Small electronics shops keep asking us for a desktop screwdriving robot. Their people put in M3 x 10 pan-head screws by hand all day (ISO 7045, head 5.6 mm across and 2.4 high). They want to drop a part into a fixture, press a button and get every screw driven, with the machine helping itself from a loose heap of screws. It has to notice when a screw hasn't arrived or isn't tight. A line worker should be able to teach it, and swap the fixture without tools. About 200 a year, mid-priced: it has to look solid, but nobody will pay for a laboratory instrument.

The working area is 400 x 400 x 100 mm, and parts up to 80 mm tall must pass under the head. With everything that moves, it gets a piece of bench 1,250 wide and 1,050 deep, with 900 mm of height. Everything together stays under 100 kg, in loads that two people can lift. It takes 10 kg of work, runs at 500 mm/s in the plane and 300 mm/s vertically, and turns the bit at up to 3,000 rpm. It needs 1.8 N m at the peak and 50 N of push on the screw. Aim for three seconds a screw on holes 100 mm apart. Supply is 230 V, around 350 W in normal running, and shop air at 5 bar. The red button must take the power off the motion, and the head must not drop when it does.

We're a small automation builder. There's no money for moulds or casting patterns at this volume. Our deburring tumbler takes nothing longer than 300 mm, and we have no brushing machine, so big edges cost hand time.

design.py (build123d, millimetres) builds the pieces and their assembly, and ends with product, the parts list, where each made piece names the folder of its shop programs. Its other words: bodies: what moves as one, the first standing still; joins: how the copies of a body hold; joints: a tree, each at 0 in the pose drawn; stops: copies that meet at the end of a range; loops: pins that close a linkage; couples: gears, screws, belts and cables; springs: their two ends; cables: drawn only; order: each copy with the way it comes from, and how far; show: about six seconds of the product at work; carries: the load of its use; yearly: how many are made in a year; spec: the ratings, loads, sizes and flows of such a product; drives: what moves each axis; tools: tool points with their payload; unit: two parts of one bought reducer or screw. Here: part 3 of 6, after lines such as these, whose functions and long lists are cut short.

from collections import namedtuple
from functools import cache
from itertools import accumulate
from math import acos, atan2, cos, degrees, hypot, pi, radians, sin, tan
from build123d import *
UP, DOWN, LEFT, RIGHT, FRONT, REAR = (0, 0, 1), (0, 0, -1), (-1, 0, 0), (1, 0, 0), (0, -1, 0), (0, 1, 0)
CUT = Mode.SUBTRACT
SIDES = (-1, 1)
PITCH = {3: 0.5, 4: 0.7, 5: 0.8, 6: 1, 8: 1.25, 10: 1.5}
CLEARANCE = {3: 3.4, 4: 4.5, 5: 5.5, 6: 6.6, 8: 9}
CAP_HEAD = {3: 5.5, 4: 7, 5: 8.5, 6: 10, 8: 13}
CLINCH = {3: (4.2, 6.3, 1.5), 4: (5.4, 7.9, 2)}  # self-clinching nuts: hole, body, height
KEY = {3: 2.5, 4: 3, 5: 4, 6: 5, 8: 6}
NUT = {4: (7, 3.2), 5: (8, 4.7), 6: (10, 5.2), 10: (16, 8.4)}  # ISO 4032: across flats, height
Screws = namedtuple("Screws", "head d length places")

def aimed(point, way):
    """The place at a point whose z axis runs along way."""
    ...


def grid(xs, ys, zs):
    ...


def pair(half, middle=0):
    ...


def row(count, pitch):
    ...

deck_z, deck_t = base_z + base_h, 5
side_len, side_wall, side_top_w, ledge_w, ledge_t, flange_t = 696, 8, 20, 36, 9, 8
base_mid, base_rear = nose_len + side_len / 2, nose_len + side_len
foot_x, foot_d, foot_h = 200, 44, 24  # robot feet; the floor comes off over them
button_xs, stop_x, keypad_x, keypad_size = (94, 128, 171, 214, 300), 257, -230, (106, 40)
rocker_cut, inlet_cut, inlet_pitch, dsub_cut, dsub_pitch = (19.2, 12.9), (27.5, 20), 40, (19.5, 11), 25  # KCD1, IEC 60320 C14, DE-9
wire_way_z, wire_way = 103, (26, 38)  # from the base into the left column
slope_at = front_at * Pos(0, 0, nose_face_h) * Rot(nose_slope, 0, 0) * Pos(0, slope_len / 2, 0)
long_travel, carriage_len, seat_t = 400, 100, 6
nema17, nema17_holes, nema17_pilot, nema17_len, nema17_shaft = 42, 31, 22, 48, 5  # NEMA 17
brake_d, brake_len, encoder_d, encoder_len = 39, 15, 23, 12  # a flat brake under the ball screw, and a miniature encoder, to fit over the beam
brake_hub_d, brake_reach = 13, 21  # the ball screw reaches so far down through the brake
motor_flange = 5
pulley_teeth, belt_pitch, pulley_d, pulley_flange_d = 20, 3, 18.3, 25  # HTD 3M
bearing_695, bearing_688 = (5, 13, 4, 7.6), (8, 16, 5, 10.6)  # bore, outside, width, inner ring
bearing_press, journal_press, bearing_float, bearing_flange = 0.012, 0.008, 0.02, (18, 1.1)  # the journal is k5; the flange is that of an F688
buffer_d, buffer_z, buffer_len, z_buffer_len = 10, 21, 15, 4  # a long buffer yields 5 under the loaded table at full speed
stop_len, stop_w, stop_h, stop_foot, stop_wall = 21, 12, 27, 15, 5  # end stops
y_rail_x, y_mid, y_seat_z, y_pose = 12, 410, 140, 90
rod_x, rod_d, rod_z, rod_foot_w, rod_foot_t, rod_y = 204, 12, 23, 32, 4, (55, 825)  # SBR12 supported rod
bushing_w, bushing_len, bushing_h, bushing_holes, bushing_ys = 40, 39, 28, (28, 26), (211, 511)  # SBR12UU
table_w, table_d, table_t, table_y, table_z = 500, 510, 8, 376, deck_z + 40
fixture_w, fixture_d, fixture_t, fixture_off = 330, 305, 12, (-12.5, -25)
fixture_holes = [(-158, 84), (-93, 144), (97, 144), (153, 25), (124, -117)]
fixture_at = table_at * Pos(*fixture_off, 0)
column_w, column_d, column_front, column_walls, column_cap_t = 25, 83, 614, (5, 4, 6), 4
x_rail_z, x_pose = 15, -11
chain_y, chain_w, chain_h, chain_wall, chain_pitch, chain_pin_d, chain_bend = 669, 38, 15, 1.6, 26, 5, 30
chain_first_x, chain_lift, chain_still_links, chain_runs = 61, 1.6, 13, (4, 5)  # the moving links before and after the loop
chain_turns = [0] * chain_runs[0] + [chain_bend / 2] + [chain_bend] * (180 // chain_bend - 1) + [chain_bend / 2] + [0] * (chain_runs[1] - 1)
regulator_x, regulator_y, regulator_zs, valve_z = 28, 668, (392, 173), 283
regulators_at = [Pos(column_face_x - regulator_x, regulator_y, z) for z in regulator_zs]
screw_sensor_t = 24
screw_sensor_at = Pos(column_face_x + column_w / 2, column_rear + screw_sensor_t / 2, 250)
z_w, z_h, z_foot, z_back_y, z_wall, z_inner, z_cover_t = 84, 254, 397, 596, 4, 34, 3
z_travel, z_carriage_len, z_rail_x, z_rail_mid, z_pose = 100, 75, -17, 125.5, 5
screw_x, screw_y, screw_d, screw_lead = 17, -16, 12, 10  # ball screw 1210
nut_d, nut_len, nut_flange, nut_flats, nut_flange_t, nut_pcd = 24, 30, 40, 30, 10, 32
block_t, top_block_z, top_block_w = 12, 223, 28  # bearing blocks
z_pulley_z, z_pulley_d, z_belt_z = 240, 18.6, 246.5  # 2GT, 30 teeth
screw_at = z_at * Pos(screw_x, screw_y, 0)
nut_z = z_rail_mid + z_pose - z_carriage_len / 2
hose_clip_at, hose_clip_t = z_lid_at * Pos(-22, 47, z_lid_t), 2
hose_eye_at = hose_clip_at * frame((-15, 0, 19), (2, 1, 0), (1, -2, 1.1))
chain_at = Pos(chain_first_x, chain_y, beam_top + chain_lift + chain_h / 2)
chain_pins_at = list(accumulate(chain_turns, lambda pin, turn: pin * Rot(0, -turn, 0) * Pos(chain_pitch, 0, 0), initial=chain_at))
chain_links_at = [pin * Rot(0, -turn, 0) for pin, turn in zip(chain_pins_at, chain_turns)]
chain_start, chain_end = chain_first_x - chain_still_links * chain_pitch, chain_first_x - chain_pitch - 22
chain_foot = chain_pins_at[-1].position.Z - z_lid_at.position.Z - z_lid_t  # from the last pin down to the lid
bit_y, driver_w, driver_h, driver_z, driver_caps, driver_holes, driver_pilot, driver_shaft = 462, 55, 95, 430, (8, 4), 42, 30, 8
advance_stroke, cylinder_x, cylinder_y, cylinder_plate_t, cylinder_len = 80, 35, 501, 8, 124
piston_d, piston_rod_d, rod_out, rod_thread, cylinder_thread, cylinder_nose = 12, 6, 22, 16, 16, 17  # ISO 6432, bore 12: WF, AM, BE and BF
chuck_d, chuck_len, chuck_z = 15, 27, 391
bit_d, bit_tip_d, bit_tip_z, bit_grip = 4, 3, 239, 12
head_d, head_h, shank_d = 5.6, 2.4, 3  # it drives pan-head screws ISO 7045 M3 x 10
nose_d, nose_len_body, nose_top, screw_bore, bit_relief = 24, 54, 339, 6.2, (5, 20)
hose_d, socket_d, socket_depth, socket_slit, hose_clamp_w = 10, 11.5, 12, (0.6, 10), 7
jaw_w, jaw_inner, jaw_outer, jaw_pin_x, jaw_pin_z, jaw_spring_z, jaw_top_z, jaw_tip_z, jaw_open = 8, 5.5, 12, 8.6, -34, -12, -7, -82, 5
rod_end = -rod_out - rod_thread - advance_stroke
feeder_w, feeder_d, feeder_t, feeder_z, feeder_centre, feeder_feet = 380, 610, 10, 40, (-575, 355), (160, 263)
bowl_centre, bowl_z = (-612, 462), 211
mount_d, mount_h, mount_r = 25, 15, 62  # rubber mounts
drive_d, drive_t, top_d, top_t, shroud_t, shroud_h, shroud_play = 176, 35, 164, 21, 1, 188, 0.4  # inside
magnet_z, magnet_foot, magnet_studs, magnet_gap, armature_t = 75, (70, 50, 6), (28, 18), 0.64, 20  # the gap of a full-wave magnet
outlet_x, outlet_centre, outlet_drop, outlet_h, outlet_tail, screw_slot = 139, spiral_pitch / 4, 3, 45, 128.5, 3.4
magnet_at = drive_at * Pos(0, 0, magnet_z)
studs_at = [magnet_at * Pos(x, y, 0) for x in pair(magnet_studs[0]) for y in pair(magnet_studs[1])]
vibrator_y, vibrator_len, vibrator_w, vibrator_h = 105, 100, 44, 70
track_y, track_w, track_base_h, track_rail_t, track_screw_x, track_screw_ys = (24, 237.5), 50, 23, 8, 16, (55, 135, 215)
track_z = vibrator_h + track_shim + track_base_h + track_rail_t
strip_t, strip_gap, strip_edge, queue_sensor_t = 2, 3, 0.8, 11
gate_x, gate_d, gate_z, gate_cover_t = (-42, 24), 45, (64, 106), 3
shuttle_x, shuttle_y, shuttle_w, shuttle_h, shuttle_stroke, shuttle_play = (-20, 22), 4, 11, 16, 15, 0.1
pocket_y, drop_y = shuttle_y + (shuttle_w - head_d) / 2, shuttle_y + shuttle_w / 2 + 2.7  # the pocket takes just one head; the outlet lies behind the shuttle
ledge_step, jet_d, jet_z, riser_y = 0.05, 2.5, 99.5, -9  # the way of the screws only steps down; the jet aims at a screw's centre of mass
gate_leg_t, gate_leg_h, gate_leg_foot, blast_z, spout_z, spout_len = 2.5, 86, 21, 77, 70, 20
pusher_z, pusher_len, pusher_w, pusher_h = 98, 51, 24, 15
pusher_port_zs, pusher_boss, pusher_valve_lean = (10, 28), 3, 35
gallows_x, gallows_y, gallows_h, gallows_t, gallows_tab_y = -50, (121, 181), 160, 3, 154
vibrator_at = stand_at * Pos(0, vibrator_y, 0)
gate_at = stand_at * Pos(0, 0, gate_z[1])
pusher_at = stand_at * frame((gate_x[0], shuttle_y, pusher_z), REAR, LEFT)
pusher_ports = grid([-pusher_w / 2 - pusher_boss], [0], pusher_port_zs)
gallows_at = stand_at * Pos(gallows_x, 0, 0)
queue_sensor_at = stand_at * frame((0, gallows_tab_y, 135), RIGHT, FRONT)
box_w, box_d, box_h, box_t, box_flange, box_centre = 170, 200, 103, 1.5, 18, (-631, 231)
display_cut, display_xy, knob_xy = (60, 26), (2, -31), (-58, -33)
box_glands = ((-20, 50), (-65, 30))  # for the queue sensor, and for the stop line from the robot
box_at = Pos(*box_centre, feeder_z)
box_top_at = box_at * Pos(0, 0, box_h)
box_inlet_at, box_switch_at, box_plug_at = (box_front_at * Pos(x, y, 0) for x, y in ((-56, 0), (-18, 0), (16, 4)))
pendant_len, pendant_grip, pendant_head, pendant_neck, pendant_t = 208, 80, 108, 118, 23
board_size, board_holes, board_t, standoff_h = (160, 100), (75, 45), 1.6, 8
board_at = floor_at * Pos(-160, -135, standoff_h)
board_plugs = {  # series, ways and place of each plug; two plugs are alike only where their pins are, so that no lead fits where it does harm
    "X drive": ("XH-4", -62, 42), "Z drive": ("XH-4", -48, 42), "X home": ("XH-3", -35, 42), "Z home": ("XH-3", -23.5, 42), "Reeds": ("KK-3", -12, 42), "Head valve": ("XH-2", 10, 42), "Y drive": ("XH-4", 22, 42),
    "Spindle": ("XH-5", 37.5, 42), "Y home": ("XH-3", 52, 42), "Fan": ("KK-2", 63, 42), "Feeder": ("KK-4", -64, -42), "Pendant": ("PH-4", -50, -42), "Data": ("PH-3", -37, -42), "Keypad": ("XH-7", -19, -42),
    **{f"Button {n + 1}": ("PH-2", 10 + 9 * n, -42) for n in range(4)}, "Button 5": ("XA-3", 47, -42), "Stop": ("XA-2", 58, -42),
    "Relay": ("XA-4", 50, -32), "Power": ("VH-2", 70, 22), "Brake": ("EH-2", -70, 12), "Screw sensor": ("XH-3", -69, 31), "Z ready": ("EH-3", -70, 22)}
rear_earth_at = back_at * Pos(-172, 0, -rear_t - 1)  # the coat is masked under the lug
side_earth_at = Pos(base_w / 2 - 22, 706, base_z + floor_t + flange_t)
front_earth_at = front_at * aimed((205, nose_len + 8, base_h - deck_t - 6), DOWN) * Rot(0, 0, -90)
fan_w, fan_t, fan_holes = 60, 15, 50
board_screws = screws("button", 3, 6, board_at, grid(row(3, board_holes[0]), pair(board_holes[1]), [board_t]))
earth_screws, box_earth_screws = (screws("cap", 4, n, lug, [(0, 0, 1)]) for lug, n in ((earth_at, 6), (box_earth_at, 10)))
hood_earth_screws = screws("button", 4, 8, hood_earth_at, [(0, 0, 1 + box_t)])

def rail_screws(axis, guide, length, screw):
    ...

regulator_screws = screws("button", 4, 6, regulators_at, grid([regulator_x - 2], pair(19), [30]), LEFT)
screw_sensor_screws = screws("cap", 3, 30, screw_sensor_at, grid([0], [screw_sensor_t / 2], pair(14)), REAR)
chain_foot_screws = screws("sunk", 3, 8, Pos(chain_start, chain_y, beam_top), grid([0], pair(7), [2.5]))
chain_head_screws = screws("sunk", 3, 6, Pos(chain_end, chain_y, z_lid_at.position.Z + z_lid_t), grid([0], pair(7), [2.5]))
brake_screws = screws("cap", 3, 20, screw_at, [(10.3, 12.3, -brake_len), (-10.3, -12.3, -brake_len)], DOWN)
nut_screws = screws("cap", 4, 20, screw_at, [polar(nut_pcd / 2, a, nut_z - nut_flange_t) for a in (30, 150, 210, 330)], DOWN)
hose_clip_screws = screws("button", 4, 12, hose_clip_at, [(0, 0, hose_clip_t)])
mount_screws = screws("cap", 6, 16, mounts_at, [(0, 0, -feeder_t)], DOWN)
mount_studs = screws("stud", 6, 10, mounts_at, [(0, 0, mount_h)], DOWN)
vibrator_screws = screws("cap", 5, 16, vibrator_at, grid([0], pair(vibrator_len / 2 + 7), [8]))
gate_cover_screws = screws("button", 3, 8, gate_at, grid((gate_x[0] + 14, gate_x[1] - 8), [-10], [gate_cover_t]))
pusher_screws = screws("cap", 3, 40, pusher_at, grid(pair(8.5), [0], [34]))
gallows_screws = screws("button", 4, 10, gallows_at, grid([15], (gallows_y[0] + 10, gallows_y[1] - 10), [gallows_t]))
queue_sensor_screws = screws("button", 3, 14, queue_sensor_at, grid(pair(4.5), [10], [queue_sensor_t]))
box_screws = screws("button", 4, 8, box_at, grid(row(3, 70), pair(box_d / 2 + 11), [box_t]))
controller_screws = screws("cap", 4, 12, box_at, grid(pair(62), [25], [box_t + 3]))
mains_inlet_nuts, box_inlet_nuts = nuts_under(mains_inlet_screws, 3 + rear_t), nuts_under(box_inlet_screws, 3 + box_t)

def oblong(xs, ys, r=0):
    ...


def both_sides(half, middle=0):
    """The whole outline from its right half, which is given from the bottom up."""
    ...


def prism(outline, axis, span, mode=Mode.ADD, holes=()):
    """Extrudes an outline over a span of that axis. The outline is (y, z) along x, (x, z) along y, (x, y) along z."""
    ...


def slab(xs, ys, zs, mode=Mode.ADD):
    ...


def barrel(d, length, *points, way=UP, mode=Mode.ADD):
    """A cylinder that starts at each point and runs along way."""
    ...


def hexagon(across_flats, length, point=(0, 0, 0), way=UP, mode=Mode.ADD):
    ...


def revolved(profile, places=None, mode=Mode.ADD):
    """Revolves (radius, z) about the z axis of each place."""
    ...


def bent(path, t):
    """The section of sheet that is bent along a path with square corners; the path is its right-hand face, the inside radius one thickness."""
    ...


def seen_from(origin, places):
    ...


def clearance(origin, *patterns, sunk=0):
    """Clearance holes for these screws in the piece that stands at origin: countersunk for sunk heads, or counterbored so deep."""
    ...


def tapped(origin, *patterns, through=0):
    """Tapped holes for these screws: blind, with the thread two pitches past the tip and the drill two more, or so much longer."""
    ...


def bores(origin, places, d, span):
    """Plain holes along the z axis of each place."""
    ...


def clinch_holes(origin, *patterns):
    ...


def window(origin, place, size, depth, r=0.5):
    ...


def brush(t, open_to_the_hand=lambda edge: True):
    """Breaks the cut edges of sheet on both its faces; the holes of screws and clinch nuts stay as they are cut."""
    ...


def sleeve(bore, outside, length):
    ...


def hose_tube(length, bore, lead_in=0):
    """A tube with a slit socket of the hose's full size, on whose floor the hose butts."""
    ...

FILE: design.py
def make_escapement_cover():
    with BuildPart() as part:
        prism(oblong(gate_x, pair(gate_d / 2), 1.5), "z", (0, gate_cover_t))
        clearance(gate_at, gate_cover_screws)
        barrel(4, gate_cover_t, (0, pocket_y, 0), mode=CUT)  # shows whether a screw is in the pocket
    return part.part


def make_shuttle():
    """A screw hangs in it as on the track, by its head. The bevels of the pocket push the next head back."""
    half, top, ledge = shuttle_w / 2, shuttle_h - 2 * shuttle_play, track_z - 2 * ledge_step + shuttle_h - gate_z[1]
    seat, head, shank, bevel = pocket_y - shuttle_y, screw_bore / 2, screw_slot / 2, 0.6
    with BuildPart() as part:
        prism([(shuttle_x[0], -half, 2), (shuttle_x[1], -half), (shuttle_x[1], half), (shuttle_x[0], half, 2)], "z", (0, top))
        prism(both_sides([(shank, seat - shank_d / 2, shank - 0.1), (shank, half)]), "z", (0, top), CUT)
        prism(both_sides([(head, seat - head, head - 0.05), (head, half - bevel), (head + bevel, half)]), "z", (ledge, top), CUT)
        barrel(jet_d, half + seat, (0, -half, jet_z + shuttle_h - gate_z[1]), way=REAR, mode=CUT)
        tapped(Location(), Screws("stud", 4, 7, [aimed((shuttle_x[0], 0, pusher_z + shuttle_h - gate_z[1]), LEFT)]))
    return part.part


def make_spout():
    return hose_tube(spout_len, screw_bore + 0.1)


def make_sensor_bracket():
    t, reach, tab = gallows_t, 68, (39, 63)
    with BuildPart() as part:
        prism(bent([(reach, gallows_h), (0, gallows_h), (0, 0), (23, 0)], t), "y", gallows_y)
        slab((tab[0] - 3, reach + 1), (0, gallows_tab_y + 3 * t), (gallows_h - 5, gallows_h + 1), CUT)
        prism(bent([(gallows_tab_y + 3 * t, gallows_h), (gallows_tab_y, gallows_h), (gallows_tab_y, gallows_h - 30)], t), "x", tab)
        clearance(gallows_at, gallows_screws)
        tapped(gallows_at, queue_sensor_screws, through=1)
    return part.part


# ================================================================ Made pieces: control box and board
def make_box_hood(brushed=True):
    half = box_d / 2
    with BuildPart() as part:
        prism(bent([(half + box_flange, box_t), (half, box_t), (half, box_h), (-half, box_h), (-half, box_t), (-half - box_flange, box_t)], box_t), "x", pair(box_w / 2))
        clearance(box_at, box_screws, hood_earth_screws)
        window(box_at, box_inlet_at, inlet_cut, box_t, 2)
        window(box_at, box_switch_at * Rot(0, 0, 90), rocker_cut, box_t, 0.1)
        window(box_at, box_top_at * Pos(*display_xy, 0), display_cut, box_t, 0.1)
        bores(box_at, [box_plug_at], 12.2, (-2, 1))
        bores(box_at, [box_top_at * Pos(*knob_xy, 0)], 8.2, (-2, 1))
        barrel(12.2, 3, (-50, half - 2, 40), way=REAR, mode=CUT)  # lead of the bowl's magnet
        clinch_holes(box_at, box_inlet_nuts)
        if brushed:  # the outline; switch and display snap behind the edges of their windows
            brush(box_t, lambda edge: edge.length > box_w - 1 or abs(edge.center().X) > box_w / 2 - 1)
    return part.part


def make_box_tray():
    half, ends, top = box_w / 2, box_d / 2 - box_t - 0.2, box_h - box_t - 0.2
    with BuildPart() as part:
        prism(bent([(-half, top), (-half, 0), (half, 0), (half, top)], box_t), "y", pair(ends))
        prism([(-ends, 0), (ends, 0), (ends, top, 2), (-ends, top, 2)], "x", pair(half), Mode.INTERSECT)
        clearance(box_at, controller_screws, box_earth_screws)
        barrel(12.2, 3, *[(half - 2, y, z) for y, z in box_glands], way=RIGHT, mode=CUT)  # signal leads
    return part.part


def make_controller_board():
    with BuildPart() as part:
        slab(pair(board_size[0] / 2), pair(board_size[1] / 2), (0, board_t))
        bores(board_at, board_screws.places, 3.2, (-board_t, 0))
    return part.part


# ================================================================ Bought pieces: fasteners and bearings
@cache
def make_screw(head, d, length):
    """ISO 4762 (cap), ISO 7380 (button), ISO 10642 (sunk) or ISO 4026 (grub)."""
    r, cap, tip = d / 2, CAP_HEAD[d] / 2, min(0.12 * d, 0.6)
    top, crown = {"cap": (d, [(r, 0), (cap, 0), (cap, 0.9 * d), (0.9 * cap, d)]), "button": (0.55 * d, [(r, 0), (0.95 * d, 0), (0.95 * d, 0.08 * d), (0.86 * d, 0.22 * d), (0.42 * d, 0.55 * d)]),
                  "sunk": (0, [(r, -0.62 * d), (1.12 * d, 0)]), "grub": (0, [(r, 0)])}[head]
    with BuildPart() as part:
        revolved([(0, -length), (r - tip, -length), (r, tip - length), *crown, (0, top)])
        hexagon({"cap": KEY[d], "grub": d / 2}.get(head, 0.625 * d), 0.55 * d if head == "cap" else 0.38 * d, (0, 0, top), DOWN, CUT)
    return part.part


def screwed(pattern):
    return [place * make_screw(*pattern[:3]) for place in pattern.places]


def pinned(pattern):
    return [place * Pos(0, 0, -pattern.seat) * make_pin(pattern.d, pattern.length) for place in pattern.places]


@cache
def make_nut(d, across_flats=None, height=None):
    across_flats, height = (across_flats, height) if height else NUT[d]
    with BuildPart() as part:
        hexagon(across_flats, height)
        barrel(d, height, mode=CUT)
    return part.part


@cache
def make_clinch_nut(d):
    hole, body, height = CLINCH[d]
    with BuildPart() as part:
        revolved([(d / 2, -0.9), (hole / 2, -0.9), (hole / 2, 0), (body / 2, 0), (body / 2, height), (d / 2, height)])
    return part.part


@cache
def make_ring(bore, outside, width):
    return sleeve(bore, outside, width)


def make_inner_ring(bearing):
    return make_ring(bearing[0], bearing[3], bearing[2])


def make_outer_ring(bearing):
    return make_ring(bearing[3] + 0.1, bearing[1], bearing[2])


@cache
def make_flanged_ring():
    with BuildPart() as part:
        barrel(bearing_688[1], bearing_688[2])
        barrel(*bearing_flange)
        barrel(bearing_688[3] + 0.1, bearing_688[2], mode=CUT)
    return part.part


@cache
def make_pin(d, length):
    with BuildPart() as part:
        barrel(d, length)
    return part.part


@cache
def make_stud(d, length):
    with BuildPart() as part:
        barrel(d, length, way=DOWN)
    return part.part


@cache
def make_foot(stud_d, stud_top):
    with BuildPart() as part:
        revolved([(0, 0), (foot_d / 2, 0, 4), (foot_d / 2, foot_h - 6), (foot_d / 2 - 8, foot_h), (stud_d / 2 + 3, foot_h), (stud_d / 2 + 3, feeder_z - feeder_t), (stud_d / 2, feeder_z - feeder_t), (stud_d / 2, stud_top), (0, stud_top)])
    return part.part


@cache
def make_buffer(length):
    with BuildPart() as part:
        barrel(buffer_d, length, (0, 0, buffer_z), way=LEFT)
        barrel(4, stop_wall, (0, 0, buffer_z), way=RIGHT)
    return part.part


@cache
def make_slot_nut():
    """DIN 508, M5 for a slot of 6; it bears on z = 0."""
    with BuildPart() as part:
        prism(both_sides([(5, -4), (5, 0), (2.85, 0), (2.85, 4)]), "x", pair(5))
        barrel(5, 8, (0, 0, -4), mode=CUT)
    return part.part


@cache
def make_rubber_mount():
    with BuildPart() as part:
        barrel(mount_d, mount_h)
        barrel(mount_studs.d, mount_studs.length, (0, 0, mount_h))
        barrel(mount_screws.d, 7.5, mode=CUT)
    return part.part


# ================================================================ Bought pieces: guides and drives
def rail_section(guide, play=0):
    half, groove = guide.w / 2 + play, guide.h - 3
    return both_sides([(half, 0), (half, groove - 1.2 + play), (half - 1.2, groove), (half, groove + 1.2 - play), (half, guide.h + play)])


@cache
def make_rail(guide, length):
    with BuildPart() as part:
        prism(rail_section(guide), "x", pair(length / 2))
        clearance(Location(), rail_screws(Location(), guide, length, guide.h), sunk=guide.h)
    return part.part


def block_holes(guide):
    return grid(pair(guide.holes[0] / 2), pair(guide.holes[1] / 2), [guide.block_h])


@cache
def make_block(guide):
    with BuildPart() as part:
        slab(pair(guide.block_len / 2 - 6), pair(guide.block_w / 2), (guide.block_h / 4, guide.block_h))
        slab(pair(guide.block_len / 2), pair(guide.block_w / 2 - 0.4), (guide.block_h / 4, guide.block_h - 0.5))
        prism(rail_section(guide, 0.04), "x", pair(guide.block_len), CUT)
        barrel(3, guide.depth, *block_holes(guide), way=DOWN, mode=CUT)
    return part.part


rod_holes = grid(pair(11), row(7, 100), [0])


@cache
def make_supported_rod():
    span = (rod_y[0] - base_mid, rod_y[1] - base_mid)
    with BuildPart() as part:
        prism(both_sides([(0, 2), (5, 2), (7, 0), (rod_foot_w / 2, 0), (rod_foot_w / 2, rod_foot_t), (7, rod_foot_t), (3, 11), (2.5, rod_z - 4)]), "y", span)
        barrel(rod_d, span[1] - span[0], (0, span[0], rod_z), way=REAR)
        barrel(CLEARANCE[4], rod_foot_t, *rod_holes, mode=CUT)
    return part.part

bushing_taps = grid(pair(bushing_holes[0] / 2), pair(bushing_holes[1] / 2), [0])


@cache
def make_bushing():
    centre = deck_z + rod_z - table_z
    with BuildPart() as part:
        prism(both_sides([(0, centre), (6.5, -bushing_h), (bushing_w / 2, -bushing_h), (bushing_w / 2, 0)]), "y", pair(bushing_len / 2))
        barrel(rod_d + 0.06, bushing_len, (0, -bushing_len / 2, centre), way=REAR, mode=CUT)
        barrel(5, 10, *bushing_taps, way=DOWN, mode=CUT)
    return part.part


@cache
def make_stepper(size, holes, pilot, length, shaft, flanged):
    """The case of a stepper motor, with its face at z = 0 and the shaft along +z."""
    corners = grid(pair(holes / 2), pair(holes / 2), [0])
    with BuildPart() as part:
        prism(oblong(pair(size / 2), pair(size / 2), 4), "z", (-length, 0))
        barrel(pilot, 1.6)
        if flanged:
            for x, y, _ in corners:
                prism(oblong(pair(10, x * 1.23), pair(10, y * 1.23), 4.5), "z", (-length, -motor_flange), CUT)
        barrel(5 if flanged else 3, motor_flange, *corners, way=DOWN, mode=CUT)
        revolved([(0, 2), (shaft / 2 + 0.03, 2), (shaft / 2 + 0.03, -10), (size / 4 + 0.3, -10), (size / 4 + 0.3, 14 - length), (shaft / 2 + 0.03, 14 - length), (shaft / 2 + 0.03, 4 - length), (0, 4 - length)], mode=CUT)
    return part.part


def make_z_motor():
    with BuildPart() as part:
        add(make_stepper(nema17, nema17_holes, nema17_pilot, nema17_len, nema17_shaft, False))
        barrel(encoder_d, encoder_len, (0, 0, -nema17_len), way=DOWN)
    return part.part


@cache
def make_rotor(size, length, shaft, reach):
    with BuildPart() as part:
        revolved([(0, reach), (shaft / 2, reach), (shaft / 2, -10.05), (size / 4, -10.05), (size / 4, 14.05 - length), (shaft / 2, 14.05 - length), (shaft / 2, 4.5 - length), (0, 4.5 - length)])
        slab(pair(shaft), (-shaft, 0.5 - shaft / 2), (2, reach), CUT)
    return part.part


@cache
def make_pulley(teeth, d, flange_d, bore, hub, width, rim, screw):
    with BuildPart() as part:
        with BuildSketch(Plane.XY.offset(hub + rim)):
            Circle(d / 2)
            with PolarLocations(d / 2 - 0.2, teeth):
                Circle(d / teeth, mode=CUT)
        extrude(amount=width)
        barrel(17, hub)
        barrel(flange_d, rim, (0, 0, hub), (0, 0, hub + rim + width))
        barrel(bore, 40, mode=CUT)
        barrel(screw, 10, (0, 0, 3), way=FRONT, mode=CUT)
    return part.part


@cache
def make_belt(centres, d, t, width):
    with BuildPart() as part:
        with BuildSketch():
            with Locations((centres / 2, 0)):
                SlotCenterToCenter(centres, d + 2 * t)
                SlotCenterToCenter(centres, d, mode=CUT)
        extrude(amount=width)
    return part.part


def make_ball_screw():
    journal, seat, top = bearing_688[0] / 2, nema17_shaft / 2, top_block_z + block_t + 4.5
    with BuildPart() as part:
        revolved([(0, -brake_reach), (seat, -brake_reach), (seat, block_t - 5), (journal + journal_press / 2, block_t - 5), (journal + journal_press / 2, block_t), (5, block_t), (5, block_t + 2), (screw_d / 2, block_t + 2), (screw_d / 2, top_block_z - 2), (5, top_block_z - 2), (5, top_block_z),
                  (journal, top_block_z), (journal, top), (seat, top), (seat, z_h - 1), (0, z_h - 1)])
        slab(pair(seat), (-screw_d, 0.5 - seat), (z_pulley_z, z_h), CUT)
        slab(pair(seat), (-screw_d, 0.5 - seat), (-brake_reach, 6 - brake_reach), CUT)
    return part.part


def make_brake():
    """Hangs under the foot bearing block and holds the ball screw by its hub."""
    with BuildPart() as part:
        barrel(brake_d, brake_len, way=DOWN)
        barrel(brake_hub_d + 0.5, brake_len, way=DOWN, mode=CUT)
        clearance(screw_at, brake_screws)
    return part.part


def make_brake_hub():
    with BuildPart() as part:
        barrel(brake_hub_d, brake_reach - 1)
        barrel(nema17_shaft, brake_reach, mode=CUT)
        barrel(3, brake_hub_d, (0, 0, 3), way=FRONT, mode=CUT)
    return part.part


def make_ball_nut():
    with BuildPart() as part:
        barrel(nut_flange, nut_flange_t, way=DOWN)
        slab(pair(nut_flange), pair(nut_flats / 2), pair(nut_len), Mode.INTERSECT)
        barrel(nut_d, nut_len)
        barrel(screw_d + 0.06, 2 * nut_len, (0, 0, -nut_flange_t), mode=CUT)
        clearance(screw_at * Pos(0, 0, nut_z), nut_screws)
    return part.part


@cache
def make_home_sensor():
    with BuildPart() as part:
        prism(oblong(pair(12.2), pair(6.4), 2), "z", (0, 3))
        prism(both_sides([(6.4, 3), (6.4, 22), (2.5, 22), (2.5, 13)]), "x", pair(3.2))
        barrel(3.2, 3, *grid(pair(9), [0], [0]), mode=CUT)
    return part.part


def chain_plates(outline, layer):
    """Side plates of the drag chain: layer 0 is the outer one."""
    outside = chain_w / 2 - layer * (chain_wall + 0.15)
    for s in SIDES:
        prism(outline, "y", sorted((s * outside, s * (outside - chain_wall))))


@cache
def make_chain_link():
    """The heel of its outer plate stops it straight, the slant above stops it at the bend; its pins snap into the next link."""
    h, heel, p, stop = chain_h / 2, 5, chain_pitch, radians(chain_bend + 2)
    knee = heel * tan(stop / 2)
    with BuildPart() as part:
        chain_plates([(-heel, -h), (p - heel - 0.02, -h), (p - heel - 0.02, h), ((h - knee) * tan(stop) - heel, h), (-heel, knee, heel)], 0)
        chain_plates([(heel + 1, -h), (p - 3, -h), (p + 4, -3, 2), (p + 4, 3, 2), (p - 3, h), (heel + 1, h)], 1)
        slab((heel + 1, p - heel - 1), pair(chain_w / 2), pair(h))
        barrel(chain_pin_d, chain_w, (p, -chain_w / 2, 0), way=REAR)
        barrel(chain_pin_d + 0.2, chain_w, (0, -chain_w / 2, 0), way=REAR, mode=CUT)
        slab((0, 2 * p), pair(chain_w / 2 - 2 * chain_wall - 0.15), pair(h - chain_wall), CUT)
    return part.part


def make_chain_lower_run():
    h, length = chain_h / 2, chain_still_links * chain_pitch
    with BuildPart() as part:
        with Locations(*grid([-k * chain_pitch for k in range(1, chain_still_links)], [0], [0])):
            add(make_chain_link())
        slab((-length - 8, -chain_pitch), pair(chain_w / 2), (-h - chain_lift, 2.5 - h - chain_lift))
        chain_plates(oblong((-length - 8, -chain_pitch), (-h, h - 3)), 1)
        clearance(chain_at, chain_foot_screws)
    return part.part


def make_chain_end():
    """Moving end on the lid of the Z unit; it lies as the last link does, upside down."""
    h, length = chain_h / 2, 30
    with BuildPart() as part:
        chain_plates([(-4.5, -2), (-4.5, 2), (2, h), (length, h), (length, -h, 4), (2, -h)], 0)
        slab((12, length), pair(chain_w / 2), (chain_foot - 2.5, chain_foot))
        barrel(chain_pin_d + 0.2, chain_w, (0, -chain_w / 2, 0), way=REAR, mode=CUT)
        clearance(chain_pins_at[-1], chain_head_screws)
    return part.part


# ================================================================ Bought pieces: driver and air
driver_taps = grid(pair(driver_holes / 2), pair(driver_holes / 2), [0])


def driver_slice(span, bore):
    prism(oblong(pair(driver_w / 2), pair(driver_w / 2), 2.5), "z", span)
    barrel(bore, span[1] - span[0], (0, 0, span[0]), mode=CUT)


def make_driver_body():
    with BuildPart() as part:
        driver_slice((driver_caps[0], driver_h - driver_caps[1]), 26.6)
    return part.part


def make_driver_front_cap():
    with BuildPart() as part:
        driver_slice((0, driver_caps[0]), driver_shaft + 0.06)
        revolved(oblong((driver_shaft / 2 + 0.03, driver_pilot / 2), (-3, 0)))
        barrel(4, 7.5, *driver_taps, mode=CUT)
    return part.part


def make_driver_rear_cap():
    with BuildPart() as part:
        driver_slice((driver_h - driver_caps[1], driver_h), driver_shaft + 0.06)
        revolved([(0, driver_h), (9, driver_h), (9, driver_h + 4), (7, driver_h + 5), (5, driver_h + 40), (0, driver_h + 40)])
        barrel(5.5, 1.5, *[(x, y, driver_h) for x, y, _ in driver_taps])
    return part.part


def make_driver_shaft():
    r, end, top = driver_shaft / 2, chuck_z + bit_grip - driver_z, driver_h - driver_caps[1] - 0.05
    with BuildPart() as part:
        revolved([(0, end), (r, end), (r, driver_caps[0] + 0.05), (13, driver_caps[0] + 0.05), (13, top), (r, top), (r, driver_h - 0.5), (0, driver_h - 0.5)])
        slab(pair(r), (-driver_shaft, 0.5 - r), (end, end + 14), CUT)
    return part.part


def make_bit():
    """Cross-recess bit PH1 with a 4 mm shank; the origin is its point."""
    length, r = chuck_z + bit_grip - bit_tip_z, bit_tip_d / 2
    with BuildPart() as part:
        revolved([(0, 0), (0.4, 0), (r, 2.2), (r, 48), (bit_d / 2, 50), (bit_d / 2, length), (0, length)])
        slab(pair(bit_d), (-bit_d, 0.5 - bit_d / 2), (length - 9, length), CUT)
        with Locations(*grid(pair(1.4), pair(1.4), [2])):
            Box(2, 2, 6, mode=CUT)
    return part.part


piston_len, cylinder_tube, cylinder_cap_d, cylinder_port_x = 10, (20, cylinder_len - 18), 20, -9
cylinder_chamber = (sum(cylinder_tube) - advance_stroke - piston_len) / 2
reed_len = 20  # each switch lies against a cap, with its sensing tip over the piston's magnet at that end of the stroke
reed_zs = (cylinder_tube[0], cylinder_tube[1] - reed_len)


def make_cylinder():
    r, rod, cap, nose, top = piston_d / 2, piston_rod_d / 2 + 0.03, cylinder_cap_d / 2, cylinder_thread / 2, cylinder_len
    low, high = cylinder_tube
    with BuildPart() as part:
        revolved([(rod, -cylinder_nose), (nose, -cylinder_nose), (nose, 0), (cap, 0), (cap, low), (r + 0.7, low), (r + 0.7, high), (cap, high), (cap, top), (nose, top), (nose, top + cylinder_nose), (0, top + cylinder_nose),
                  (0, cylinder_chamber + piston_len + advance_stroke), (r + 0.03, cylinder_chamber + piston_len + advance_stroke), (r + 0.03, cylinder_chamber), (rod, cylinder_chamber)])
        for s in SIDES:
            slab(pair(cap), (6 * s, cap * s), (top, top + cylinder_nose), CUT)
        barrel(6, 2 * cap, (0, -cap, top + 9), way=REAR, mode=CUT)
        for z in reed_zs:  # reed switches
            slab(pair(3), (r + 0.3, r + 6), (z, z + reed_len))
        for z in (10, top - 6):
            slab((-cap - 1, cylinder_port_x), pair(5), pair(5, z), CUT)
            barrel(5, 3.5, (cylinder_port_x, 0, z), way=RIGHT, mode=CUT)
    return part.part


def make_piston_rod():
    with BuildPart() as part:
        barrel(piston_d, piston_len, (0, 0, cylinder_chamber))
        barrel(piston_rod_d, cylinder_chamber - rod_end, (0, 0, cylinder_chamber), way=DOWN)
    return part.part


@cache
def make_elbow():
    """Push-in elbow with a needle; the M5 stud points to -z, the tube's socket to +x."""
    with BuildPart() as part:
        barrel(5, 3, way=DOWN)
        hexagon(8, 3)
        barrel(9, 11, (0, 0, 3))
        barrel(8.5, 15, (0, 0, 9), way=RIGHT)
        barrel(4, 7, (0, 0, 14))
        barrel(6.5, 2.5, (0, 0, 21))
    return part.part


@cache
def make_hose_clamp():
    """Sits just under the mouth of a socket, with its screw toward -y."""
    r, span = socket_d / 2, (-hose_clamp_w - 0.5, -0.5)
    with BuildPart() as part:
        revolved(oblong((r, r + 0.6), span))
        slab(pair(2.5), (-r - 5, -r - 0.2), span)
        barrel(5, 2, (2.5, -r - 2.8, sum(span) / 2), way=RIGHT)
    return part.part


def make_hose_clip():
    """Holds the feed hose on the lid of the Z unit, so that its drag doesn't reach the nose."""
    ring = seen_from(hose_clip_at, [hose_eye_at])
    x, _, z = ring[0].position
    with BuildPart() as part:
        prism(oblong((x - 4, 5), pair(5), 2), "z", (0, hose_clip_t))
        slab(pair(2, x), pair(3), (0, z))
        revolved(oblong((0, hose_d / 2 + 1.5), pair(5)), ring)
        revolved(oblong((0, hose_d / 2 + 0.1), pair(8)), ring, CUT)
        clearance(hose_clip_at, hose_clip_screws)
    return part.part


def make_screw_sensor():
    """The feed hose runs through its ring, and it reports each screw that passes."""
    with BuildPart() as part:
        prism(oblong(pair(screw_sensor_t / 2), pair(20), 2), "x", pair(8))
        barrel(hose_d + 0.2, 16, (-8, 0, 0), way=RIGHT, mode=CUT)
        clearance(screw_sensor_at, screw_sensor_screws)
    return part.part


@cache
def make_regulator_body(tee=False):
    """Body with its wall bracket and the two tube fittings, of which the front one may be a tee; the gauge faces -x."""
    with BuildPart() as part:
        prism(oblong(pair(15), pair(15), 4), "z", pair(11))
        barrel(13, 58, (0, -29, 0), way=REAR)
        if tee:
            barrel(11, 16, (0, -22, 0), way=DOWN)
        barrel(8, 9, (-15, 0, 0), way=LEFT)
        barrel(28, 9, (0, 0, 11))
        prism([(0, 18), (regulator_x, 18, 3), (regulator_x, 38), (regulator_x - 2, 38), (regulator_x - 2, 20, 1), (0, 20)], "y", pair(24))
        clearance(regulators_at[0], regulator_screws)
    return part.part


@cache
def make_regulator_knob():
    with BuildPart() as part:
        revolved([(0, 20), (14.5, 20), (14.5, 31), (10, 32), (10, 36), (11.5, 36), (10.5, 66, 2), (0, 66)])
        with PolarLocations(11.8, 12):
            with Locations((0, 0, 53)):
                Box(2.4, 1.6, 30, mode=CUT)
    return part.part


@cache
def make_gauge_case():
    with BuildPart() as part:
        barrel(32, 14, (-24, 0, 0), way=LEFT)
    return part.part


@cache
def make_gauge_bezel():
    with BuildPart() as part:
        revolved([(0, 0), (16.5, 0), (16.5, 5), (14, 5), (14, 4), (0, 4)], [aimed((-38, 0, 0), LEFT)])
    return part.part


def make_filter_bowl():
    with BuildPart() as part:
        revolved([(0, -88), (3, -88), (3, -78), (12, -76, 6), (14, -26), (15, -26), (15, -11), (0, -11)])
    return part.part


@cache
def make_valve():
    """5/2 solenoid valve with its fittings; it lies on z = 0, with the coil toward +x."""
    with BuildPart() as part:
        slab((-28, 24), pair(13.5), (0, 18))
        barrel(10, 12, (-9, 13.5, 9), (9, 13.5, 9), way=REAR)
        barrel(10, 12, (0, -13.5, 9), way=FRONT)
        barrel(8, 8, (-15, -13.5, 9), (15, -13.5, 9), way=FRONT)
        barrel(3.3, 18, *grid(pair(7), [0], [0]), mode=CUT)
    return part.part


@cache
def make_valve_coil():
    with BuildPart() as part:
        prism(oblong((24, 50), pair(14), 2), "z", (0.5, 20))
        slab((28, 46), (-32, -14), (2, 18))
    return part.part


blow_valve_taps = grid([-5], pair(9), [0])


def make_blow_valve():
    with BuildPart() as part:
        prism(oblong((-12, 16), pair(16), 2), "z", (-52, 0))
        barrel(11, 12, (16, 0, -12), (16, 0, -40), way=RIGHT)
        barrel(9, 12, (22.5, 0, -40), way=DOWN)  # its inlet fitting is a tee
        barrel(4, 7.5, *blow_valve_taps, way=DOWN, mode=CUT)
    return part.part


def make_blow_valve_coil():
    with BuildPart() as part:
        prism(oblong((-11, 13), (-48, -16), 3), "z", (-42, -12))
    return part.part


pusher_bore, pusher_chamber = 10, 9


def make_pusher():
    with BuildPart() as part:
        prism(oblong(pair(pusher_w / 2), pair(pusher_h / 2), 1), "z", (0, pusher_len))
        barrel(pusher_bore + 0.06, 8 + shuttle_stroke, (0, 0, pusher_chamber), mode=CUT)
        barrel(4.06, pusher_chamber, mode=CUT)
        clearance(pusher_at, pusher_screws, sunk=pusher_len)
        barrel(9, pusher_boss, *pusher_ports, way=RIGHT)
        barrel(5, 3.5, *pusher_ports, way=RIGHT, mode=CUT)
    return part.part


def make_pusher_rod():
    with BuildPart() as part:
        barrel(pusher_bore, 8, (0, 0, pusher_chamber))
        barrel(4, pusher_chamber + shuttle_x[0] - gate_x[0] + 7, (0, 0, pusher_chamber), way=DOWN)
    return part.part


# ================================================================ Bought pieces: feeder
armature_z = bowl_z - top_t - armature_t - magnet_z
armature_taps = grid(pair(18), [0], [armature_z + armature_t])
vibrator_taps = grid(pair(track_screw_x), pair(15), [vibrator_h])


def make_magnet():
    w, d, t = magnet_foot
    with BuildPart() as part:
        prism(oblong(pair(w / 2), pair(d / 2), 6), "z", (0, t))
        slab(pair(19), pair(16), (t, armature_z - magnet_gap))
        prism(oblong(pair(22), pair(27), 7), "z", (36, armature_z - 8))
        bores(magnet_at, studs_at, CLEARANCE[6], (0, t))
    return part.part


def make_armature():
    with BuildPart() as part:
        slab(pair(26), pair(16), (armature_z, armature_z + armature_t))
        barrel(6, 12, *armature_taps, way=DOWN, mode=CUT)
    return part.part


def make_linear_vibrator():
    half, w, h = vibrator_len / 2, vibrator_w / 2, vibrator_h
    with BuildPart() as part:
        slab(pair(w), pair(half + 13), (0, 8))
        slab(pair(w), pair(half - 2), (8, 24))
        slab(pair(w), pair(half - 2), (h - 12, h))
        for y in pair(half - 6):
            prism([(y - 6, 20), (y - 3, 20), (y + 6, h - 8), (y + 3, h - 8)], "x", pair(w - 4))
        prism(oblong(pair(w - 3), pair(24), 5), "z", (24, h - 14))
        for x in (-w - 2, w):
            prism(oblong(pair(half - 8), (12, h - 15), 3), "x", (x, x + 2))
        barrel(4, 9, *vibrator_taps, way=DOWN, mode=CUT)
        clearance(vibrator_at, vibrator_screws)
    return part.part


def make_queue_sensor():
    with BuildPart() as part:
        prism(oblong(pair(8.5), pair(18), 1.5), "z", (0, queue_sensor_t))
        clearance(queue_sensor_at, queue_sensor_screws)
    return part.part


def make_bowl_controller():
    with BuildPart() as part:
        slab(pair(68), pair(45, 25), (0, 3))
        slab(pair(54), pair(45, 25), (3, 50))
        slab(pair(50), (-32, -20), (3, 20))
        barrel(CLEARANCE[4], 3, *grid(pair(62), [25], [0]), mode=CUT)
    return part.part


def catches(size, panel):
    """Barbs of a snap-in part, behind the panel."""
    for s in SIDES:
        prism([(s * (size[0] / 2 - 0.1), -panel - 0.05), (s * (size[0] / 2 + 0.5), -panel - 0.05), (s * (size[0] / 2 - 0.1), -panel - 5)], "y", pair(size[1] / 5))


def make_display():
    with BuildPart() as part:
        prism(oblong(pair(34), pair(16.5), 1.5), "z", (0, 2.5))
        slab(pair(display_cut[0] / 2 - 0.1), pair(display_cut[1] / 2 - 0.1), (-18, 0))
        catches(display_cut, box_t)
        slab(pair(20), pair(6.5), (1.5, 2.5), CUT)
    return part.part


def make_display_window():
    with BuildPart() as part:
        slab(pair(20), pair(6.5), (1.5, 2.3))
    return part.part


# ================================================================ Bought pieces: controls and electrics
@cache
def make_panel_part(thread, behind, head):
    """A round part that a nut holds in a panel: thread diameter, depth, and the profile (radius, height) of what shows."""
    with BuildPart() as part:
        revolved([(0, -behind), (thread / 2 - 1, -behind), (thread / 2 - 1, -12), (thread / 2, -12), (thread / 2, 0), *head])
    return part.part


def make_button():
    return make_panel_part(12, 22, ((7.5, 0), (7.5, 1), (6, 2), (4.6, 2), (4.6, 1.5), (4.2, 1.5), (4.2, 3.2), (0, 3.6)))


def make_stop_button():
    return make_panel_part(16, 30, ((9.5, 0), (9.5, 4), (6.5, 4), (6.5, 8), (12, 9), (12, 15, 2), (0, 17)))


def make_rate_knob():
    return make_panel_part(8, 20, ((7, 0), (7, 2), (6, 2), (5.5, 13, 1), (0, 13)))


def make_round_plug():
    return make_panel_part(12, 16, ((8, 0), (8, 3), (6.5, 3), (6.5, 5), (8, 5), (8, 14), (6.5, 14), (6, 30), (4.5, 32), (4.5, 38), (0, 38)))


def make_fuse_holder():
    return make_panel_part(12, 30, ((7.5, 0), (7.5, 3), (6, 3), (6, 11, 1), (0, 11)))


def make_grommet(grommet):
    r, wall, lip = grommet.d / 2, grommet.wall, 1.2
    with BuildPart() as part:
        revolved([(r - 1.4, -wall - lip), (r + lip, -wall - lip, 0.5), (r + lip, -wall), (r, -wall), (r, 0), (r + lip, 0), (r + lip, lip, 0.5), (r - 1.4, lip)])
    return part.part


def make_window_liner():
    """Rubber lining of the cable way through the left side and the column."""
    wall, rim = side_wall + column_walls[0], lambda more: oblong(pair(wire_way[0] / 2 + more), pair(wire_way[1] / 2 + more), 8 + more)
    with BuildPart() as part:
        for more, span in ((0, (-wall, 0)), (1.5, (0, 1.2)), (1, (-wall - 1.2, -wall))):
            prism(rim(more), "x", span, holes=[rim(-1)])
    return part.part


@cache
def make_gland():
    with BuildPart() as part:
        revolved([(3.3, -14), (6, -14), (6, 0), (7.4, 0), (7.4, 14), (5, 17), (3.3, 17)])
        hexagon(15, 3.5)
        barrel(6.6, 20, mode=CUT)
    return part.part


@cache
def make_rocker(panel):
    with BuildPart() as part:
        slab(pair(10.5), pair(7.5), (0, 2))
        slab(pair(rocker_cut[0] / 2 - 0.1), pair(rocker_cut[1] / 2 - 0.1), (-12, 0))
        catches(rocker_cut, panel)
        slab(pair(4), pair(2.4), (-17, -12))
    return part.part


@cache
def make_rocker_key():
    with BuildPart() as part:
        prism([(-8, 2), (8, 2), (8, 5), (0, 3.2), (-8, 2.6)], "y", pair(5))
    return part.part


@cache
def make_mains_inlet():
    with BuildPart() as part:
        prism(both_sides([(15, -11, 2), (inlet_pitch / 2 + 5, -3, 3), (inlet_pitch / 2 + 5, 3, 3), (15, 11, 2)]), "z", (0, 3))
        prism(oblong(pair(inlet_cut[0] / 2 - 0.2), pair(inlet_cut[1] / 2 - 0.2), 2), "z", (-24, 0))
        prism(both_sides([(12.2, -8), (12.2, 3.5), (7.5, 8)]), "z", (-13, 3), CUT)
        for x, y in ((-7, -2), (7, -2), (0, 2)):
            slab(pair(1, x), pair(2, y), (-13, 0))
        barrel(CLEARANCE[3], 3, *grid(pair(inlet_pitch / 2), [0], [0]), mode=CUT)
    return part.part


def dsub_shell(play=0):
    return both_sides([(7.5 + play, -4 - play, 1.5), (8.5 + play, 4 + play, 1.5)])


@cache
def make_socket():
    with BuildPart() as part:
        prism(oblong(pair(15.5), pair(6.2), 1.5), "z", (0, 1))
        prism(dsub_shell(), "z", (-9, 6.5))
        barrel(CLEARANCE[3], 1, *grid(pair(dsub_pitch / 2), [0], [0]), mode=CUT)
    return part.part


def make_pendant_plug():
    with BuildPart() as part:
        prism(both_sides([(16, 3, 1), (16, 20, 3), (7, 34, 2)]), "y", pair(7.5))
        barrel(9, 14, (0, 0, 33))
        prism(dsub_shell(-0.02), "z", (3, 6.5), CUT)
    return part.part


def make_keypad_frame():
    with BuildPart() as part:
        prism(oblong(pair(keypad_size[0] / 2), pair(keypad_size[1] / 2), 2.5), "z", (0, 2))
        slab(pair(keypad_size[0] / 2 - 7), pair(keypad_size[1] / 2 - 4), (1, 2), CUT)
    return part.part


def keys(columns, rows, z):
    with Locations(*grid(columns, rows, [z])):
        Box(abs(columns[1] - columns[0]) - 3.5, abs(rows[1] - rows[0]) - 3.5, 1.2)


def make_keypad():
    with BuildPart() as part:
        slab(pair(keypad_size[0] / 2 - 7), pair(keypad_size[1] / 2 - 4), (1, 1.8))
        keys(row(6, 14), row(2, 14), 1.8)
    return part.part


pendant_keys, pendant_screen = (pair(33), (15, 112)), (pair(38), (136, 190))


def make_pendant():
    grip, head = pendant_grip / 2, pendant_head / 2
    with BuildPart() as part:
        prism(both_sides([(grip, 0, 10), (grip, pendant_neck - 8, 10), (head, pendant_neck + 6, 10), (head, pendant_len - 8, 12), (head - 26, pendant_len - 8), (head - 30, pendant_len, 4)]), "z", (0, pendant_t))
        chamfer(part.faces().sort_by(Axis.Z)[-1].edges(), 2.5)
        prism(oblong(pair(10), (-26, 1), 3), "z", (5, 18))
        for xs, ys in (pendant_keys, pendant_screen):
            slab(xs, ys, (pendant_t - 1.5, pendant_t), CUT)
    return part.part


def make_pendant_keys():
    with BuildPart() as part:
        slab(*pendant_keys, (pendant_t - 1.5, pendant_t - 0.5))
        keys(row(5, 12.5), [63.5 + y for y in row(7, 13)], pendant_t - 0.5)
    return part.part


def make_pendant_screen():
    with BuildPart() as part:
        slab(*pendant_screen, (pendant_t - 1.5, pendant_t - 0.5))
    return part.part


@cache
def make_motor_drive(height):
    with BuildPart() as part:
        slab(pair(59), pair(38), (0, 3))
        slab(pair(51), pair(38), (3, height))
        slab(pair(46), (-50, -38), (8, 22))
        for y in row(6, 11):
            slab(pair(51), pair(3, y), (height - 6, height), CUT)
        barrel(CLEARANCE[3], 3, *grid(pair(56), [0], [0]), mode=CUT)
    return part.part


def make_supply(w, length, origin, pattern):
    with BuildPart() as part:
        slab(pair(w / 2), pair(length / 2), (0, 30))
        slab((4 - w / 2, w / 2 - 4), (length / 2 - 14, length / 2), (16, 30), CUT)
        for x in row(8, 10):
            slab(pair(2, x), pair(length / 4), (29, 30), CUT)
        bores(origin, pattern.places, pattern.d, (-pattern.length - 1, 0))
    return part.part


def make_relay():
    with BuildPart() as part:
        slab(pair(22), pair(39), (0, 3))
        slab(pair(22), pair(29), (3, 24))
        slab(pair(22), pair(14), (24, 58))
        barrel(CLEARANCE[3], 3, *grid([0], pair(34), [0]), mode=CUT)
    return part.part


def make_earth_lug():
    with BuildPart() as part:
        prism(oblong(pair(4.5), (-4.5, 14), 3), "z", (0, 1))
        barrel(4.3, 1, mode=CUT)
    return part.part


fan_taps = grid(pair(fan_holes / 2), pair(fan_holes / 2), [0])


def make_fan():
    with BuildPart() as part:
        prism(oblong(pair(fan_w / 2), pair(fan_w / 2), 4), "z", (-fan_t, 0))
        barrel(fan_w - 3, fan_t, way=DOWN, mode=CUT)
        barrel(24, fan_t - 2, (0, 0, -1), way=DOWN)
        with Locations(*(Rot(0, 0, 360 * k / 7) * Pos(20, 0, -fan_t / 2) * Rot(50, 0, 0) for k in range(7))):
            Box(18, 1.2, 12)
        barrel(4, fan_t, *fan_taps, way=DOWN, mode=CUT)
    return part.part


# ================================================================ The product
def made(folder, material, finish, **more):
    return {"folder": folder, "material": material, "finish": finish, **more}


def bought(name, finish=None, grams=None, **more):
    return {"bought": name, **({"finish": finish, "grams": grams} if finish else {}), **more}


def standard(pattern):
    return bought(f"{dict(cap='ISO4762', button='ISO7380', sunk='ISO10642', grub='ISO4026')[pattern.head]} M{pattern.d}x{pattern.length}")


def standard_pin(pattern):
    return bought(f"ISO2338 {pattern.d}x{pattern.length}")


def threads(d, points, depth, way=DOWN, male=False, pitch=None):
    return [{"male": male, "d": d, "pitch": pitch or PITCH[d], "from": list(p), "to": list(Vector(p) + Vector(way) * depth)} for p in points]


def copies(name, first, last):
    return [f"{name}-{n}" for n in range(first, last + 1)]


def put(names, way=None, travel=None, **more):
    return {"put": names, **({"from": way, "travel": travel} if way else {}), **more}


def spot(place, *point):
    return list((place * Pos(*point or (0, 0, 0))).position)


def joint(name, kind, on, moves, place, axis, **more):
    return {"name": name, "type": kind, "on": on, "moves": moves, "at": spot(place), "axis": axis, **more}


x_range, y_range, z_range = pair(long_travel / 2, -x_pose), pair(long_travel / 2, y_pose), pair(z_travel / 2, -z_pose)
belt_ratio = 360 / (pulley_teeth * belt_pitch)  # degrees of the motor for one millimetre
chain_bodies = ["frame"] + [f"chain link {n + 1}" for n in range(len(chain_turns))]


def traverse(x_from, x_to, seconds, **others):
    roll = 2 * chain_pitch
    turn = lambda k: chain_turns[k] if 0 <= k < len(chain_turns) else 0
    stations = sorted((n * roll for n in range(-4, 5) if min(x_from, x_to) < n * roll < max(x_from, x_to)), reverse=x_to < x_from) + [x_to]
    for before, x in zip([x_from] + stations, stations):
        (n, rest), done = divmod(x / roll, 1), (x - x_from) / (x_to - x_from)
        links = {link: (1 - rest) * turn(k - int(n)) + rest * turn(k - int(n) - 1) - turn(k) for k, link in enumerate(chain_bodies[1:-1]) if k != len(chain_turns) // 2}
        yield {"move": {"x": x, **{name: a + (b - a) * done for name, (a, b) in others.items()}, **links}, "seconds": seconds * (x - before) / (x_to - x_from), "steady": True}


show_spots = [(0, 0), *((spot(fixture_at, *fixture_holes[k], 0)[0] - x_pose, bit_y - spot(fixture_at, *fixture_holes[k], 0)[1]) for k in (1, 2, 4)), (0, 0)]
show_z = spot(fixture_at, 0, 0, fixture_t + 6)[2] - nose_top - jaw_tip_z


def laid(d, *corners):
    """Stations of a cable that is laid in straight runs, with bends of a little over three diameters."""
    points = [Vector(c) for c in corners]
    ways = [(b - a).normalized() for a, b in zip(points, points[1:])]
    stations = [(points[0], ways[0])]
    for corner, before, after in zip(points[1:], ways, ways[1:]):
        setback = max(3.3 * d * tan(radians(before.get_angle(after) / 2)), 3)
        stations += [(corner - before * setback, before), (corner + after * setback, after)]
    return stations + [(points[-1], ways[-1])]


def cable(d, finish, *way):
    """Its way is points, or points with a direction; a name says which body the next ones are on."""
    body, stations = "frame", []
    for item in way:
        if isinstance(item, str):
            body = item
        else:
            stations.append((body, Vector(item[0]), Vector(item[1])) if len(item) == 2 else (body, Vector(item), None))
    through = []
    for k, (body, point, heading) in enumerate(stations):
        if heading is None:
            before, after = (point - stations[k - 1][1]).normalized(), (stations[k + 1][1] - point).normalized()
            heading = Vector(before.X + after.X, before.Y + after.Y, before.Z + after.Z if before.Z * after.Z > 0 else 0)
        through.append([body, list(point), list(heading.normalized())])
    return {"d": d, "finish": finish, "through": through}


def along(place):
    """A station that runs along the z axis of a place."""
    return spot(place), Plane(place).z_dir


def wire(d, finish, *corners):
    return cable(d, finish, *laid(d, *corners))


def from_board(plug, z):
    """A lead rises from its plug to that height."""
    x, y, top = spot(board_at, *board_plugs[plug][1:], board_t + 7)
    return (x, y, top), (x, y, z)


def plug_x(plug):
    return spot(board_at, *board_plugs[plug][1:], 0)[0]


def in_chain(lane, lift=0):
    """Through the drag chain, so far behind its middle."""
    inside = lambda place: along(place * aimed((chain_pitch / 2, lane, lift), RIGHT))
    yield from (inside(chain_at * Pos(-k * chain_pitch, 0, 0)) for k in (chain_still_links - 1, 1))
    for body, place in zip(chain_bodies[1:], chain_links_at):
        yield from (body, inside(place))
    yield from ("carriage", inside(chain_pins_at[-1] * Pos(chain_pitch / 2, 0, 0)))


def up_the_column(y, z, x=-334):
    """Through the window of the left side, and up inside the column."""
    return (-278, y, z), (x, y, z), (x, y, 190)


def to_chain(lane, lift=0):
    z = chain_at.position.Z + lift
    return (-334, chain_y + lane, 300), (-334, chain_y + lane, z), (chain_start, chain_y + lane, z)


BLACK, GREY, PALE, EARTH, RED = "black rubber", "#9a9ca0 plastic", "#e6e4d8 plastic", "#6fae2c plastic", "#b3141e plastic"

# Rails and what they feed
# 230 V 4 A: inlet, fuse in the live core, two-pole mains switch, logic supply, and through two poles of the stop relay the motor supply (2 x 0.75 mm2).
#   The earth goes to its own lug on the floor and on to both supplies, the rear panel, the right side and the front panel. The paint is masked under each lug, and where sides, cross bars, decks and columns meet.
# 48 V 7.3 A from the motor supply (2 x 1.5 mm2 to each): spindle drive (4.2 A, 12 A for the last half turn), Z drive (2 A a phase), X and Y drives (3 A a phase).
#   X and Y motors: 4 x 0.75 mm2 each. Z motor: 4 x 0.5 mm2 with two cores for the brake, which go on to it from the motor, and an encoder lead. Driver: hybrid cable, 3 x 1 mm2 with the encoder's pairs.
# 24 V 3.2 A from the logic supply to the controller board: fan 0.08 A, three home sensors and the screw sensor 0.07 A, head, escapement and blow valves 0.46 A, Z brake 0.2 A, coil of the stop relay 0.05 A.
#   The stop button drops the relay, which holds itself by its third pole: the drives lose their supply, the brake closes, the blast and the feeder stop and the driver goes up. Only the fifth button starts it again.
#   Optocouplers read the sensors, the reed switches, the spindle drive, the stop line and the relay's mirror contact. The brake is fed through the ready contact of the Z drive, and closes when it trips.
# 5 V 1 A from the board's converter: processor, step and direction lines, torque command, buttons, keypad, pendant and data port.
# Feeder, 230 V 1 A from its own inlet and switch: its controller feeds the bowl's magnet (0.5 A) and the linear vibrator (0.1 A) while the robot's stop line is live, and stops the bowl when the queue sensor sees a full track.
#   Each channel has its own frequency; the bowl's is set a twentieth under its resonance, to about 100 pulls a second.
#   Tray and hood of the box have an earth lug each; the leads of magnet and vibrator have three cores.
# Air, 5 bar at the rear port of the filter: regulator, head valve and advance cylinder; from the filter's tee, escapement valve and pusher, and blow valve, blast and feed hose.
cables = [
    # Mains and earth
    wire(5, GREY, (219, 724, 99), (219, 692, 99), (259, 692, 99), (259, 718, 99)),
    wire(5, GREY, (265, 718, 99), (265, 690, 99), (298, 670, 99), (298, 100, 99), (270, 70, 69.5), (270, 32, 69.5)),
    wire(5, GREY, (266, 32, 69.5), (266, 78, 69.5), (288, 110, 99), (288, 352, 99), (252, 352, 78), (252, 308.5, 78)),
    wire(5, GREY, (244, 308.5, 78), (244, 345, 78), (210, 370, 100), (106, 370, 100), (106, 405, 100), (106, 405, 80.5)),
    wire(5, GREY, (106, 451, 80.5), (106, 451, 104), (140, 600, 104), (255, 612, 104), (255, 576.5, 80)),
    wire(2.5, EARTH, (211, 724, 99), (211, 706, 99), (235, 706, 80), (260, 706, 80), (260, 706, 57.5)),
    wire(2.5, EARTH, (264, 706, 57.5), (264, 706, 86), (240, 660, 86), (240, 606, 92), (240, 576.5, 80)),
    wire(2.5, EARTH, (260, 710, 57.5), (260, 710, 72), (230, 680, 72), (230, 650, 100), (234, 335, 100), (234, 335, 78), (234, 308.5, 78)),
    wire(2.5, EARTH, (264, 710, 57.5), (264, 710, 67), (240, 730, 67), (172, 730, 67), (172, 730, 109), spot(rear_earth_at, 0, 10, 0)),
    wire(2.5, EARTH, (265, 702, 57.5), (265, 702, 82), spot(side_earth_at, 0, 12, 17), spot(side_earth_at, 0, 12, 1)),
    wire(2.5, EARTH, spot(side_earth_at, 0, 8, 1), spot(side_earth_at, 0, 8, 26), (305, 660, 90), (305, 130, 90), (240, 75, 118), spot(front_earth_at, 0, 11, 14), spot(front_earth_at, 0, 11, 1)),
    # 48 V
    wire(5, RED, (186, 576.5, 80), (186, 606, 98), (56, 606, 98), (56, 345, 98), (-25, 345, 72), (-25, 378, 72)),
    wire(5, RED, (180, 576.5, 80), (180, 606, 92), (49, 606, 92), (49, 352, 92), (-175, 352, 72), (-175, 378, 72)),
    wire(5, RED, (174, 576.5, 80), (174, 600, 98), (42, 600, 98), (32, 482, 90), (-174, 474, 76), (-174, 498, 72)),
    wire(5, RED, (168, 576.5, 80), (168, 600, 92), (35, 600, 92), (22, 474, 72), (-35, 474, 68), (-35, 498, 72)),
    # 24 V, panel and stop circuit
    wire(4, RED, *from_board("Power", 100), (140, 338, 100), (190, 338, 78), (190, 308.5, 78)),
    wire(2.5, BLACK, *from_board("Fan", 108), (20, 340, 108), (40, 690, 108), (94, 700, 116), (94, 731, 116)),
    *(wire(4, GREY, *from_board(f"Button {n + 1}", 108 - 4 * n), (plug_x(f"Button {n + 1}"), 80 + 5 * n, 108 - 4 * n), (x, 80 + 5 * n, 108 - 4 * n), spot(slope_at, x, 0, -42), spot(slope_at, x, 0, -22)) for n, x in enumerate(button_xs)),
